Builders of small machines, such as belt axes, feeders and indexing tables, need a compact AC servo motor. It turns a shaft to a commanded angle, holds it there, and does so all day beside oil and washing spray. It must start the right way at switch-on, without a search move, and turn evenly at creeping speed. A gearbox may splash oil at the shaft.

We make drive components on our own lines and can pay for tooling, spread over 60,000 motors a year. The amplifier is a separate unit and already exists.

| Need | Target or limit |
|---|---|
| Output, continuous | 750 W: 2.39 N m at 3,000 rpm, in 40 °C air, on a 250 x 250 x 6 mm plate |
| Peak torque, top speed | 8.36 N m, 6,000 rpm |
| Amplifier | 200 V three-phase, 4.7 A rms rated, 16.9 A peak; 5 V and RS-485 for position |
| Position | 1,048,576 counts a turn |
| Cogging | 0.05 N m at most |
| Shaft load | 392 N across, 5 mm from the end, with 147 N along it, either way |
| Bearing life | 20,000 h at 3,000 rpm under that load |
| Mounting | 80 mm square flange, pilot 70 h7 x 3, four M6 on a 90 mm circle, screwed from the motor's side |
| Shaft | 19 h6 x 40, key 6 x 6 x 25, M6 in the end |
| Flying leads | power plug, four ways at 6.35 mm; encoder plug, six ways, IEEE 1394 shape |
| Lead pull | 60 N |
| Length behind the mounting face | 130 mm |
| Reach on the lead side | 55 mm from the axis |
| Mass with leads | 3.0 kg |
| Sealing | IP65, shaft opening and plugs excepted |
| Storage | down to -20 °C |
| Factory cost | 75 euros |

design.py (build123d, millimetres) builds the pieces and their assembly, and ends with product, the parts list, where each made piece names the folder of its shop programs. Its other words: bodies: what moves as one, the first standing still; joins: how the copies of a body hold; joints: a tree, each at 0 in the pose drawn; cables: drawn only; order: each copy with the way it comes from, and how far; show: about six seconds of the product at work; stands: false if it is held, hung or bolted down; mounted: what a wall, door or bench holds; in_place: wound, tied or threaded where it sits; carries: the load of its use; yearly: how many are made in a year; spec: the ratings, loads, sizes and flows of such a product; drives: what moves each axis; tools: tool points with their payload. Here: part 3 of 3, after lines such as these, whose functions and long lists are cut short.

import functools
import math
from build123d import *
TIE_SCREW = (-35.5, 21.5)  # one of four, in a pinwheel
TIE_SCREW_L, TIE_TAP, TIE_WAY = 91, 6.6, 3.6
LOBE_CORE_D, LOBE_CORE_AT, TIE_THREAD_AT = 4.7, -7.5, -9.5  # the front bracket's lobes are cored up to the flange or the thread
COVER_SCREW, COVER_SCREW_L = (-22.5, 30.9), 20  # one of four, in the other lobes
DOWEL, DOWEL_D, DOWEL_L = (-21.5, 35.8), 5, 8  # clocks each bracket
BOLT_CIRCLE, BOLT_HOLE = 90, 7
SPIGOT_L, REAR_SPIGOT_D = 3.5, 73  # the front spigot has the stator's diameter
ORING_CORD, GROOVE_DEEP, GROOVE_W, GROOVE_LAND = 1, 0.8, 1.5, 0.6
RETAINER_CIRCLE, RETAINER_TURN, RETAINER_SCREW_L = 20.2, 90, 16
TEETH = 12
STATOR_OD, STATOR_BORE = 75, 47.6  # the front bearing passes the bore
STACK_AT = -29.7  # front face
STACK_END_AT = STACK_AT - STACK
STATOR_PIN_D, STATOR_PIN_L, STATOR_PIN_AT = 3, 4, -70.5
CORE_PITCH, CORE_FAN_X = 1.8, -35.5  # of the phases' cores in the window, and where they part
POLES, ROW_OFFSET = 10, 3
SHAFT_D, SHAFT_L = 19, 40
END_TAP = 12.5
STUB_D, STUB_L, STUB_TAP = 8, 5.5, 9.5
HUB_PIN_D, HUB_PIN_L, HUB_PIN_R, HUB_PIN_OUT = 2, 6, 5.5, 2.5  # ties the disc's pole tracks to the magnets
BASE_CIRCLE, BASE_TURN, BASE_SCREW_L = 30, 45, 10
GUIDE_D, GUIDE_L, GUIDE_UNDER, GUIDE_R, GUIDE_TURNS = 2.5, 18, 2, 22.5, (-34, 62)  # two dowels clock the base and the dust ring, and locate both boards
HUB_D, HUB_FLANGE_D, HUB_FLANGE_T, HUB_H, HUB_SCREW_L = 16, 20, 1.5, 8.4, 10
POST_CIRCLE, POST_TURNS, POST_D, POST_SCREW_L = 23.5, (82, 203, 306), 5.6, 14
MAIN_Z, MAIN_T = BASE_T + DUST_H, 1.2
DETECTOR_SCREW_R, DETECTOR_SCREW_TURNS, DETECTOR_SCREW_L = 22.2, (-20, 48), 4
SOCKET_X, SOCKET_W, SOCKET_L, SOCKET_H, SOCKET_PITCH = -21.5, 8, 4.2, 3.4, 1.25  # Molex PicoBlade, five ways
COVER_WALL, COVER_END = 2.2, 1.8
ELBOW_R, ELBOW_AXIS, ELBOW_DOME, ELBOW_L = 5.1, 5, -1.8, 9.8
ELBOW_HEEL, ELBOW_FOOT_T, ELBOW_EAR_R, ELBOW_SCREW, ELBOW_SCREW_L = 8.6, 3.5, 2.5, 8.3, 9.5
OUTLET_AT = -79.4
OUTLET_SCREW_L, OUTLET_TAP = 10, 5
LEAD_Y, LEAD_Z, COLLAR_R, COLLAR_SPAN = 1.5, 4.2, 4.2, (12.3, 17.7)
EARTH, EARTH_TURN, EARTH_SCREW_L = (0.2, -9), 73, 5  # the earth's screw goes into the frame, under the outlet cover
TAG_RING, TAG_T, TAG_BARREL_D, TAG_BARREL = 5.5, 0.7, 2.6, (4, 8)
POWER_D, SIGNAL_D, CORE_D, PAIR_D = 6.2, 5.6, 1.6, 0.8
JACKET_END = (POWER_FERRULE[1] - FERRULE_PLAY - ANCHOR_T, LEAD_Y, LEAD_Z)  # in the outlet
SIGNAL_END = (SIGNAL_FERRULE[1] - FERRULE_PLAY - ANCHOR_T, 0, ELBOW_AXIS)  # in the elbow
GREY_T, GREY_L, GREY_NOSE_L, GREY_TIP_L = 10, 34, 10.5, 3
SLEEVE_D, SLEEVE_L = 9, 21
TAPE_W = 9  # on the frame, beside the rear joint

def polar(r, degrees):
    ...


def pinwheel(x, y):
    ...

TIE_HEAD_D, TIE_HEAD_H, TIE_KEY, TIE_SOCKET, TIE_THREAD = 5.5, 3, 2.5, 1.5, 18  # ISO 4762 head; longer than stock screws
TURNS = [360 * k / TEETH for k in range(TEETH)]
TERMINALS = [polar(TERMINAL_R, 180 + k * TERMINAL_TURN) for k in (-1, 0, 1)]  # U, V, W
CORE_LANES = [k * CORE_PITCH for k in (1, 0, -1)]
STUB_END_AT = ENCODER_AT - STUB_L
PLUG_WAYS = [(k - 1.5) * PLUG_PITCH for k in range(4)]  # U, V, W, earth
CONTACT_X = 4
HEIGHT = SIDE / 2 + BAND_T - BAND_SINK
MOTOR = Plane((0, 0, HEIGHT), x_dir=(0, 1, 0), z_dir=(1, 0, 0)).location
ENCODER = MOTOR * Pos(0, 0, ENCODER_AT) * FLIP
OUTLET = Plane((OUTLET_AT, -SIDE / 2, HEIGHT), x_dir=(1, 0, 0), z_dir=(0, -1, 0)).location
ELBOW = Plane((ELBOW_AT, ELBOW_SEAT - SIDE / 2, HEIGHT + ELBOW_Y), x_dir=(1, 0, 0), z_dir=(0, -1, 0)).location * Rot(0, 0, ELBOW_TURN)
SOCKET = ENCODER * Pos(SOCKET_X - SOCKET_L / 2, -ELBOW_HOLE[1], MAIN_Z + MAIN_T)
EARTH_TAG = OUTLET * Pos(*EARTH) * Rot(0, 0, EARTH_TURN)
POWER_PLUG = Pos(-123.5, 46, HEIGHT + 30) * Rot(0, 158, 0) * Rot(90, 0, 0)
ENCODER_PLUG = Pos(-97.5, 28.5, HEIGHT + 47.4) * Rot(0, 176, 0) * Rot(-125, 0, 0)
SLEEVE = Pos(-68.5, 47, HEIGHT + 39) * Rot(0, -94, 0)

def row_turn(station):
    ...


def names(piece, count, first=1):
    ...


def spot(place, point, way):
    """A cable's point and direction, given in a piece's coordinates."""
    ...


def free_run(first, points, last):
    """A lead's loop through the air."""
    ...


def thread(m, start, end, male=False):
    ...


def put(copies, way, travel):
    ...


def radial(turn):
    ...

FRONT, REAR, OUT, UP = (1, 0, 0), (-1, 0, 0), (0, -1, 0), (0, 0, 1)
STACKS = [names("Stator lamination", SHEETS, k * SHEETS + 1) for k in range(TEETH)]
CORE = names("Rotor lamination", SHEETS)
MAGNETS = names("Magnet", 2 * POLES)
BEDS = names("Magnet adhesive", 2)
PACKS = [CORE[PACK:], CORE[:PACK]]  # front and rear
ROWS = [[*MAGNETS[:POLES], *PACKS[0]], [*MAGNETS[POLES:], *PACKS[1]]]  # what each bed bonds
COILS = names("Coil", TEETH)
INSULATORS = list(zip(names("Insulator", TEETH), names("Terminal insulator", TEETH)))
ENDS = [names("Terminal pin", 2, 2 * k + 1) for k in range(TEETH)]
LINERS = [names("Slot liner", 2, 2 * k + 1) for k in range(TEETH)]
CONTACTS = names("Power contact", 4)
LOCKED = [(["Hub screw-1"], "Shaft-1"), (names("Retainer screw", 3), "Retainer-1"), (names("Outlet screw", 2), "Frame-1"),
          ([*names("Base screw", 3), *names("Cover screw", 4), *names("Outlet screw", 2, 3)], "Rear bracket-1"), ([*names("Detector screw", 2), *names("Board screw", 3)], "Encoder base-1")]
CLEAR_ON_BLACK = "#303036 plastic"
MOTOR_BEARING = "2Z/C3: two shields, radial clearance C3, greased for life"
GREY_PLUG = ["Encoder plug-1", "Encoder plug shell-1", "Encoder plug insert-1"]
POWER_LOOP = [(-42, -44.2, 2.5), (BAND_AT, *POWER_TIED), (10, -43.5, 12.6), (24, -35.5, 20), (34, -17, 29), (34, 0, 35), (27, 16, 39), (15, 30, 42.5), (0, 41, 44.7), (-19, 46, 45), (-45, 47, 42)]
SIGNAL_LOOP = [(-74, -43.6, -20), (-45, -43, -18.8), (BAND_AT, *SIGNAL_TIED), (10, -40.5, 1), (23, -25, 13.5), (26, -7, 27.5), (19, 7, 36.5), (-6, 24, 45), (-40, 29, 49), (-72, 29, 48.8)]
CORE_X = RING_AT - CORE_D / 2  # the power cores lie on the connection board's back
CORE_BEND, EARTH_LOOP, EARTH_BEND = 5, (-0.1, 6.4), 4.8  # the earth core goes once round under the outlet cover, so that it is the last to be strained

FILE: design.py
CORES = [("red", (0.8, -0.8)), ("white", (-0.8, -0.8)), ("blue", (-0.8, 0.8)), ("green", (0.8, 0.8))]  # U, V, W, earth, and their places in the jacket
PAIRS = [("red", 2, (1, 0)), ("black", 1, (0.5, 1)), ("light blue", 0, (0, 0)), ("white", -1, (-0.5, 1)), ("grey", -2, (-1, 0))]  # +5 V, 0 V, data, /data, shield: pin, and place in the jacket
PAIR_BEND = 3 * PAIR_D
SLACK_R, SLACK_TURNS, SLACK_BEND = 29.8, (157, 140, 134), 3.2  # the encoder cores' loop beside the dust ring


def inner_core(k):
    """From the jacket's end, through the frame's window to a terminal, or round a loop to the earth tag."""
    dy, dz = CORES[k][1]
    y, z = LEAD_Y + dy, LEAD_Z + dz
    first = spot(OUTLET, (JACKET_END[0], y, z), (-1, 0, 0))
    if k == 3:
        loop = lambda turn, high, fall: spot(OUTLET * Pos(*EARTH_LOOP), (*polar(EARTH_BEND, turn), high), (*polar(1, turn - 90), -fall))
        return [first, loop(270, 6.6, 0), loop(180, 5.8, 0.2), loop(90, 3.8, 0.28), loop(0, 1.8, 0.16), *[spot(EARTH_TAG, (x, 0, TAG_BARREL_D / 2 + 0.05), (-1, 0, 0)) for x in TAG_BARREL[::-1]]]
    lane, (x_end, y_end) = CORE_LANES[k], TERMINALS[k]
    return [first, spot(OUTLET, (CORE_X - OUTLET_AT + CORE_BEND, y + 0.5 * (lane - y), z), (-1, 0.13 * (lane - y), 0)),
            spot(OUTLET, (CORE_X - OUTLET_AT, lane, z - CORE_BEND), (0, 0, -1)), spot(MOTOR, (CORE_FAN_X, lane, CORE_X), (1, 0, 0)),
            spot(MOTOR, (x_end, y_end, CORE_X), (*polar(1, 2 * math.degrees(math.atan2(y_end - lane, x_end - CORE_FAN_X))), 0))]


def outer_core(k):
    dy, dz = CORES[k][1]
    return [spot(SLEEVE, (-dz, dy, SLEEVE_L), (0, 0, 1)), spot(POWER_PLUG, (-1, PLUG_WAYS[k], 0), (1, 0, 0)), spot(POWER_PLUG, (CONTACT_X, PLUG_WAYS[k], 0), (1, 0, 0))]


def encoder_core(pin, across, row):
    """From the jacket's end in the elbow, through the cover's wall, and round a loop that lets the cover be lifted off the board's plug."""
    r, top, (start, far, apex) = SLACK_R - pin * PAIR_D, MAIN_Z + MAIN_T + SOCKET_H / 2, SLACK_TURNS
    bend, centre, last = PAIR_BEND + row * PAIR_D, ELBOW_AXIS - PAIR_D / 2 - PAIR_BEND, PAIR_BEND + (2 - pin) * PAIR_D
    loop = lambda turn, z, way: spot(ENCODER, (*polar(r, turn), z), (*polar(way, turn - 90), 1 - abs(way)))
    return [spot(ELBOW, (SIGNAL_END[0], across, centre + bend), (-1, 0, 0)), *[spot(ELBOW, (SIGNAL_END[0] - bend, across, z), (0, 0, -1)) for z in (centre, -COVER_WALL)],
            loop(start, top - 2 * SLACK_BEND, 1), loop(far, top - 2 * SLACK_BEND, 1), loop(apex, top - SLACK_BEND, 0), loop(far, top, -1),
            spot(SOCKET, (-2 - last, pin * SOCKET_PITCH + last, SOCKET_H / 2), (0, -1, 0)), spot(SOCKET, (-2, pin * SOCKET_PITCH, SOCKET_H / 2), (1, 0, 0))]


def pack_steps(sheets, way):
    """The die presses each sheet on the last as it blanks it: a pack leaves the press whole."""
    return [{"put": sheets[:1]}, *[put(sheet, way, 2) for sheet in sheets[1:]]]


def tooth_steps(k):
    side = Vector(radial(TURNS[k] + 90))
    return [*pack_steps(STACKS[k], FRONT), put(INSULATORS[k][0], FRONT, 10), put(INSULATORS[k][1], REAR, 10), put(ENDS[k], REAR, 10),
            put(LINERS[k][0], side, 15), put(LINERS[k][1], -side, 15), {"put": [COILS[k]], "in_place": "wound"}]


def made(folder, material, finish):
    return {"folder": folder, "material": material, "finish": finish}


def bought(name, material, finish, grams, **more):
    return {"bought": name, "material": material, "finish": finish, "grams": grams, **more}


product = {
    "name": "AC servo motor 750 W",
    "yearly": 60000,
    "pieces": {
        "Front bracket": {**made("front_bracket", "aluminium A380", "black paint"), "threads": [thread(3, (*p, TIE_THREAD_AT), (*p, TIE_THREAD_AT + TIE_TAP)) for p in pinwheel(*TIE_SCREW)]},
        "Frame": made("frame", "aluminium 6063-T6", "black paint"),
        "Rear bracket": made("rear_bracket", "aluminium A380", "black paint"),
        "Tie screw": {**made("tie_screw", "bolt steel 23MnB4", "zinc steel"), "threads": [thread(3, (0, 0, -TIE_SCREW_L), (0, 0, TIE_THREAD - TIE_SCREW_L), male=True)]},
        "Retainer": made("retainer", "steel DC01", "zinc steel"),
        "Stator lamination": made("stator_lamination", "electrical steel M270-35A", "steel"),
        "Insulator": made("insulator", "PBT-GF30 V0", "black plastic"),
        "Terminal insulator": made("terminal_insulator", "PBT-GF30 V0", "black plastic"),
        "Slot liner": made("slot_liner", "PET", "white plastic"),
        "Connection board": made("connection_board", "FR4", "green plastic"),
        "Shaft": {**made("shaft", "steel C45", "bright steel"), "threads": [thread(6, (0, 0, SHAFT_L), (0, 0, SHAFT_L - END_TAP)), thread(4, (0, 0, STUB_END_AT), (0, 0, STUB_END_AT + STUB_TAP))]},
        "Rotor lamination": made("rotor_lamination", "electrical steel M270-35A", "steel"),
        "Balance plate": made("balance_plate", "brass C260", "brass"),
        "Encoder base": made("encoder_base", "aluminium A380", "aluminium"),
        "Encoder hub": made("encoder_hub", "aluminium 6061-T6", "aluminium"),
        "Dust ring": made("dust_ring", "PBT-GF30 V0", "black plastic"),
        "Detector board": made("detector_board", "FR4", "green plastic"),
        "Main board": made("main_board", "FR4", "green plastic"),
        "Encoder cover": made("encoder_cover", "PBT-GF30 V0", "black plastic"),
        "Cover gasket": made("cover_gasket", "rubber NBR", "grey rubber"),
        "Elbow": made("elbow", "PBT-GF30 V0", "black plastic"),
        "Elbow gasket": made("elbow_gasket", "rubber NBR", "black rubber"),
        "Outlet cover": made("outlet_cover", "PBT-GF30 V0", "black plastic"),
        "Outlet gasket": made("outlet_gasket", "rubber NBR", "black rubber"),
        "Rating label": made("rating_label", "PET", "white plastic"),
        "Sticker": made("sticker", "PET", "dark grey plastic"),
        "Label film": made("label_film", "PET", CLEAR_ON_BLACK),
        "Sticker film": made("sticker_film", "PET", CLEAR_ON_BLACK),
        "Seam tape": bought(f"self-adhesive polyester tape, {TAPE_W} wide", "PET", CLEAR_ON_BLACK, 0.3),
        "Coil": bought("enamelled copper wire 0.85, grade 2, class F, 4.4 m: 36 turns, 0.134 ohm, 4.7 A", "copper", "copper", 22.5),
        "Terminal pin": bought("barbed terminal pin 1 x 7 for coil formers, 8 A", "brass, tinned", "tinned", 0.05),
        "Encapsulation": bought("epoxy potting resin, mineral filled, class F", "epoxy", "#8a5a1e plastic", 50),
        "Terminal seal": bought("liquid silicone resin, electrical grade, one part, neutral cure", "silicone", "white rubber", 0.3),
        "Magnet": bought("sintered NdFeB bread-loaf magnet N42SH 22.3 x 11.8 x 3.25, coated", "NdFeB", "nickel", 5.2),
        "Magnet adhesive": bought("liquid epoxy resin adhesive for magnets, one part, heat-curing", "epoxy", "grey plastic", 0.6),
        "Rotor wrap": bought("glass-fibre banding tape with epoxy, 20 wide", "glass-fibre epoxy", "#c9c08a plastic", 5),
        "Front bearing inner ring": {"bought": "BEARING 6204", "variant": MOTOR_BEARING, "grams": 29},
        "Front bearing outer ring": {"bought": "BEARING 6204", "variant": MOTOR_BEARING, "grams": 77},
        "Rear bearing inner ring": {"bought": "BEARING 6202", "variant": MOTOR_BEARING, "grams": 12},
        "Rear bearing outer ring": {"bought": "BEARING 6202", "variant": MOTOR_BEARING, "grams": 33},
        "Oil seal": bought("rotary shaft seal 20 x 35 x 7, type AS, FKM", "rubber FKM", "black rubber", 10),
        "Wave spring": bought("wave spring washer for bearing 6204, 46.6 x 39.2 x 0.6, 3.9 free, 90 N at 2.2", "spring steel", "bright steel", 2.35, flexible=True),
        "Circlip": bought("shaft circlip DIN 471 15 x 1, groove 14.3 x 1.1", "spring steel", "blackened spring steel", 0.72, flexible=True),
        "Key": bought("parallel key DIN6885 AB 6 x 6 x 25, one end round, steel C45", "steel C45", "bright steel", 6.8),
        "O-ring": {"bought": f"ORING {STATOR_OD - 2 * ORING_CORD}x{ORING_CORD}"},
        "Rear O-ring": {"bought": f"ORING {REAR_SPIGOT_D - 2 * ORING_CORD}x{ORING_CORD}"},
        "Dowel": {"bought": f"ISO2338 {DOWEL_D}x{DOWEL_L}"},
        "Stator pin": {"bought": f"ISO2338 {STATOR_PIN_D}x{STATOR_PIN_L}"},
        "Hub pin": {"bought": f"ISO2338 {HUB_PIN_D}x{HUB_PIN_L}"},
        "Encoder dowel": {"bought": f"ISO2338 {GUIDE_D}x{GUIDE_L}"},
        "Spring washer": bought("spring lock washer M3, DIN 7980, square section, 3.1 x 5.6 x 1", "zinc steel", "zinc steel", 0.1),
        "Earth tag": bought("crimp ring terminal M3 for 0.5 to 1 mm2, DIN 46234, uninsulated", "copper, tinned", "tinned", 0.25),
        "Earth screw": {"bought": f"ISO7045 M3x{EARTH_SCREW_L}"},
        "Retainer screw": {"bought": f"ISO10642 M2.5x{RETAINER_SCREW_L}"},
        "Base screw": {"bought": f"ISO7045 M3x{BASE_SCREW_L}"},
        "Detector screw": {"bought": f"ISO7045 M2x{DETECTOR_SCREW_L}"},
        "Hub screw": {"bought": f"ISO7380 M4x{HUB_SCREW_L}"},
        "Board screw": {"bought": f"ISO7045 M2.5x{POST_SCREW_L}"},
        "Cover screw": {"bought": f"ISO7045 M3x{COVER_SCREW_L}", "finish": "dark grey steel"},
        "Elbow screw": {"bought": f"TAPPING 2.2x{ELBOW_SCREW_L}", "finish": "dark grey steel"},
        "Outlet screw": {"bought": f"ISO7045 M2.5x{OUTLET_SCREW_L}", "finish": "dark grey steel"},
        "Encoder disc": bought("chrome-on-glass encoder disc 39 x 12 x 1, 1024 lines, index, and U, V and W tracks for 10 poles", "glass", "clear", 2.7),
        "Emitter": bought("infrared LED 3 mm, 850 nm, 20 mA, collimated, to 125 C", "epoxy", "clear", 0.1),
        "Board stacker": bought("board stacker pin header 2x5, 1.27 mm pitch, gold-plated, 1 A, to 125 C", "brass pins in LCP", "black plastic", 0.25),
        "Stacker socket": bought("pin socket 2x5, 1.27 mm pitch, 4.4 high, gold-plated, 1 A, to 125 C", "bronze contacts in LCP", "black plastic", 0.2),
        "Board socket": bought("wire-to-board socket Molex PicoBlade 53261-0571, 1 A, to 105 C", "PA6", "ivory plastic", 0.2),
        "Board plug": bought("wire-to-board plug Molex PicoBlade 51021-0500 with contacts, 1 A, to 105 C", "PBT", "white plastic", 0.1),
        "Power plug": bought("plug Universal Mate-N-Lok, 4 ways with pins, 600 V 19 A", "PA6", "#f2f0e4 plastic", 4.5),
        "Power contact": bought("plug Universal Mate-N-Lok, 4 ways with pins, 600 V 19 A", "brass, tinned", "tin", 0.4),
        "Encoder plug": bought("encoder plug, 6 ways, IEEE 1394 shape, shielded, 30 V 0.5 A", "PBT", "#a9b0ae plastic", 6),
        "Encoder plug shell": bought("encoder plug, 6 ways, IEEE 1394 shape, shielded, 30 V 0.5 A", "steel", "nickel", 2.8),
        "Encoder plug insert": bought("encoder plug, 6 ways, IEEE 1394 shape, shielded, 30 V 0.5 A", "PBT", "black plastic", 2),
        "Power ferrule": bought("crimp ferrule for 6.2 cable, 3.5 long, crimped to a hexagon of 8", "brass, tinned", "tinned", 0.7),
        "Encoder ferrule": bought("crimp ferrule for 5.6 cable, 3 long, crimped to a hexagon of 6.6", "brass, tinned", "tinned", 0.3),
        "Shrink sleeve": bought("heat-shrink sleeve 12/4, adhesive lined, 21 long", "rubber", "black rubber", 0.7),
        "Twist tie": bought("twist tie 3.6 x 0.8, twin coated wire", "PVC", "black plastic", 1.8),
    },
    "bodies": {
        "stator": ["Front bracket-1", "Frame-1", "Rear bracket-1"],
        "rotor": ["Shaft-1", "Key-1", *CORE, *BEDS, *MAGNETS, "Rotor wrap-1", *names("Balance plate", 2), "Front bearing inner ring-1", "Rear bearing inner ring-1", "Circlip-1",
                  "Hub pin-1", "Encoder hub-1", "Encoder disc-1", "Hub screw-1"],
    },
    "joints": [{"name": "shaft", "type": "hinge", "on": "stator", "moves": "rotor", "at": [0, 0, HEIGHT], "axis": [1, 0, 0]}],
    # Direct drive: 0.54 N m/A at 4.7 A rated and 16.9 A peak, less iron loss and saturation; 3,000 rpm rated, 6,000 at most.
    # At rated load it loses 47 W in the copper and 25 W in iron, seal and bearings: on a 250 x 250 x 6 plate at 40 C the frame is near 90 C, the winding near 105 C.
    "drives": [{"joint": "shaft", "by": ["Coil-1", "Magnet-1"], "rated": 2.39, "peak": 8.36, "speed": 36000, "brake": False}],
    "tools": [{"on": "Shaft-1", "at": [SHAFT_L - 5, 0, HEIGHT], "payload_kg": 40}],

    "joins": [
        *[[a, b, "press"] for pack in (*STACKS, *PACKS) for a, b in zip(pack, pack[1:])],  # the sheets' pegs
        ["Encapsulation-1", "Frame-1", "press"],  # the hot frame is shrunk and bonded on the twelve steel yokes, and the resin only lies against it
        *[[coil, piece, "tie"] for coil, ends, liners in zip(COILS, INSULATORS, LINERS) for piece in (*ends, *liners)],
        *[[pin, piece, how] for pins, coil, (_, post) in zip(ENDS, COILS, INSULATORS) for pin in pins for piece, how in ((post, "press"), (coil, "solder"), ("Connection board-1", "solder"))],
        *[["Encapsulation-1", piece, "glue"] for piece in (*COILS, *[end for ends in INSULATORS for end in ends], "Connection board-1", *[stack[k] for stack in STACKS for k in (0, -1)])],
        ["Terminal seal-1", "Connection board-1", "glue"],
        *[[piece, "Shaft-1", "press"] for piece in (*CORE, *names("Balance plate", 2), "Key-1", "Hub pin-1", "Front bearing inner ring-1", "Rear bearing inner ring-1")],
        *[[bed, piece, "glue"] for bed, row in zip(BEDS, ROWS) for piece in row],
        *[["Rotor wrap-1", magnet, "glue"] for magnet in MAGNETS],
        ["Circlip-1", "Shaft-1", "snap"],  # opened with pliers, it springs into its groove
        ["Oil seal-1", "Front bracket-1", "press"],
        ["Dowel-1", "Front bracket-1", "press"],
        ["Dowel-2", "Rear bracket-1", "press"],
        ["Stator pin-1", "Frame-1", "press"],
        *[[dowel, "Encoder base-1", "press"] for dowel in names("Encoder dowel", 2)],
        *[[screw, piece, "glue"] for screws, piece in LOCKED for screw in screws],  # thread locker; in the frame it also seals the two holes that go through
        ["Encoder disc-1", "Encoder hub-1", "glue"],
        ["Board stacker-1", "Detector board-1", "solder"],
        ["Stacker socket-1", "Main board-1", "solder"],
        ["Emitter-1", "Main board-1", "solder"],
        ["Board socket-1", "Main board-1", "solder"],
        ["Board plug-1", "Board socket-1", "press"],  # a keyed plug with a friction lock, pushed in and pulled out by hand
        ["Seam tape-1", "Frame-1", "glue"],
        ["Label film-1", "Frame-1", "glue"],
        ["Rating label-1", "Label film-1", "glue"],
        ["Sticker film-1", "Encoder cover-1", "glue"],
        ["Sticker-1", "Sticker film-1", "glue"],
        ["Twist tie-1", "Front bracket-1", "tie"],  # holds the leads in their loop as delivered, and is taken off before the motor runs
    ],
    # Supply. The amplifier is a unit of its own; it holds the fuses, overload protection, dynamic braking and the safe torque-off.
    #   200 V three-phase, 4.7 A rated and 16.9 A peak: power plug 1 to 3, power lead (4 x 0.75 mm2), red, white and blue cores,
    #     connection board, terminal pins, four coils a phase, in star.
    #   Earth: power plug 4, green core, ring terminal and its own screw on bare metal of the frame; from there by the bare joint faces to both brackets.
    #   5 V, 0.15 A: encoder plug 1 and 2, encoder lead (two pairs and a shield), board plug, main board, and the emitter's regulated 17 mA at most.
    #   3.3 V, 0.06 A: the main board's regulator, for processor, memory, thermistor, transceiver and, by the stacker, the detector.
    #   Position: sine and cosine as pairs, index, and U, V and W by the stacker to the processor; encoder plug 5 and 6, RS-485.
    #   There is no brake, fan or stop button.
    "cables": [
        {"d": POWER_D, "finish": "black rubber", "through": [spot(OUTLET, JACKET_END, (1, 0, 0)),
                                                             *free_run(spot(OUTLET, (COLLAR_SPAN[1], LEAD_Y, LEAD_Z), (1, 0, 0)), POWER_LOOP, spot(SLEEVE, (0, 0, 0), (0, 0, 1))),
                                                             spot(SLEEVE, (0, 0, SLEEVE_L), (0, 0, 1))]},
        {"d": SIGNAL_D, "finish": "black rubber", "through": [spot(ELBOW, SIGNAL_END, (1, 0, 0)),
                                                              *free_run(spot(ELBOW, (ELBOW_L, 0, ELBOW_AXIS), (1, 0, 0)), SIGNAL_LOOP, spot(ENCODER_PLUG, (0, 0, 0), (1, 0, 0))),
                                                              spot(ENCODER_PLUG, (GREY_L / 2, 0, 0), (1, 0, 0))]},
        *[{"d": CORE_D, "finish": f"{CORES[k][0]} plastic", "through": way(k)} for way in (inner_core, outer_core) for k in range(4)],
        *[{"d": PAIR_D, "finish": f"{colour} plastic", "through": encoder_core(pin, *place)} for colour, pin, place in PAIRS],
    ],
    "order": [
        *[{"group": f"tooth {k + 1}", "steps": tooth_steps(k)} for k in range(TEETH)],
        {"group": "stator", "steps": [{"put": ["@tooth 1"]}, *[put(f"@tooth {k + 1}", REAR, 65) for k in range(1, TEETH)], put("Connection board-1", REAR, 15),
                                      {"put": ["Encapsulation-1"], "in_place": "poured"}]},
        {"group": "front pack", "steps": pack_steps(PACKS[0][::-1], REAR)},
        {"group": "rear pack", "steps": pack_steps(PACKS[1], FRONT)},
        {"group": "rear end", "steps": [{"put": ["Rear bracket-1"]}, put("Dowel-2", FRONT, 10), put("Rear O-ring-1", FRONT, 12),
                                         put(["Rear bearing inner ring-1", "Rear bearing outer ring-1"], FRONT, 15), put("Retainer-1", FRONT, 10), put(names("Retainer screw", 3), REAR, 20)]},
        {"group": "rotor", "steps": [
            {"put": ["Shaft-1"]}, put("Hub pin-1", REAR, 10), put("Balance plate-1", REAR, 80), put("@front pack", REAR, 80), put("@rear pack", REAR, 55), put("Balance plate-2", REAR, 35),
            *[{"put": [bed], "in_place": "poured"} for bed in BEDS],  # laid on in beads, which the magnets squeeze flat
            *[put(magnet, radial(row_turn(STACK_AT if k < POLES else STACK_END_AT) + 360 * k / POLES), 10) for k, magnet in enumerate(MAGNETS)],
            {"put": ["Rotor wrap-1"], "in_place": "wound"},
            put(["Front bearing inner ring-1", "Front bearing outer ring-1"], FRONT, 70),
            put("@rear end", REAR, 30), put("Circlip-1", REAR, 12)]},  # a tube presses the inner ring on through the bracket's register
        {"group": "front end", "steps": [{"put": ["Front bracket-1"]}, put("Dowel-1", REAR, 10), put("O-ring-1", REAR, 8), put("Wave spring-1", REAR, 25)]},
        {"group": "base", "steps": [{"put": ["Encoder base-1"]}, put(names("Encoder dowel", 2), REAR, 10)]},
        {"group": "detector", "steps": [{"put": ["Detector board-1"]}, put("Board stacker-1", REAR, 5)]},
        {"group": "main board", "steps": [{"put": ["Main board-1"]}, put("Board socket-1", REAR, 5), put(["Emitter-1", "Stacker socket-1"], FRONT, 8)]},
        {"put": ["Frame-1"]}, put("Stator pin-1", OUT, 10),
        put("@stator", FRONT, 75),  # to the shoulder; then the phases' cores pass the gasket and the window, and are soldered through the open rear end
        {"put": ["Terminal seal-1"], "in_place": "poured"}, put("@front end", FRONT, 15), put("@rotor", REAR, 135),
        put(names("Spring washer", 4), REAR, 8), put(names("Tie screw", 4), REAR, 100),  # to 0.8 N m
        put("Oil seal-1", FRONT, 50),  # over a sleeve that covers the keyway and the shoulder
        # Gaskets, ferrules, earth tag, sleeve and plugs are threaded, crimped or shrunk on their leads beforehand, and come with them
        put("Outlet gasket-1", OUT, 15), put("Earth tag-1", OUT, 15), put("Spring washer-5", OUT, 15), put("Earth screw-1", OUT, 15),
        put("Power ferrule-1", OUT, 15), put("Outlet cover-1", OUT, 15), put(names("Outlet screw", 4), OUT, 15),
        put("@base", REAR, 12), put(names("Base screw", 3), REAR, 15), put("@detector", REAR, 20), put(names("Detector screw", 2), REAR, 20),
        put("Encoder hub-1", REAR, 20), put("Hub screw-1", REAR, 20), put("Encoder disc-1", REAR, 15),  # the disc is centred by its lines on the turning shaft, index to the pin, and bonded
        put("Dust ring-1", REAR, 20), put("@main board", REAR, 15), put(names("Board screw", 3), REAR, 20),
        put("Cover gasket-1", REAR, 22), put("Board plug-1", OUT, 10),  # the plug has first passed both gaskets and the cover's slot
        put("Encoder cover-1", REAR, 25), put(names("Cover screw", 4), REAR, 25),
        put("Elbow gasket-1", OUT, 15), put("Encoder ferrule-1", OUT, 15), put("Elbow-1", OUT, 15), put(names("Elbow screw", 2), OUT, 15),
        put("Shrink sleeve-1", REAR, 30), put(["Power plug-1", *CONTACTS], REAR, 30), put(GREY_PLUG, REAR, 40),
        put("Key-1", UP, 10), {"put": ["Seam tape-1"], "in_place": "wound"}, put(["Label film-1", "Sticker film-1"], UP, 5), put(["Rating label-1", "Sticker-1"], UP, 5),
        {"put": ["Twist tie-1"], "in_place": "tied"},
    ],
    "show": [{"move": {"shaft": 90}, "seconds": 0.5}, {"move": {"shaft": 180}, "seconds": 0.5}, {"move": {"shaft": 270}, "seconds": 0.5}, {"move": {"shaft": -90}, "seconds": 1},
             {"move": {"shaft": 1080}, "seconds": 2, "steady": True}, {"move": {"shaft": 0}, "seconds": 1.5}],
    "stands": False,
    "mounted": ["Front bracket-1"],
    "carries": [{"on": ["Shaft-1"], "newtons": 392}],
    "spec": {
        "grams": 2700, "volts": 200, "watts": 750, "ip": 65,  # the housing's rating; the shaft's opening and the two plugs are outside it
        "mates": [["Front bracket-1", f"PCD {BOLT_CIRCLE}"], ["Shaft-1", "M6"]],
        "loads": [{"on": "Shaft-1", "newtons": 392, "way": [0, 0, -1], "at": [SHAFT_L - 5, 0, HEIGHT]}, {"on": "Shaft-1", "newtons": 147, "way": [-1, 0, 0], "at": [SHAFT_L, 0, HEIGHT]},
                  {"joint": "shaft", "newton_metres": 8.36}],
    },
}
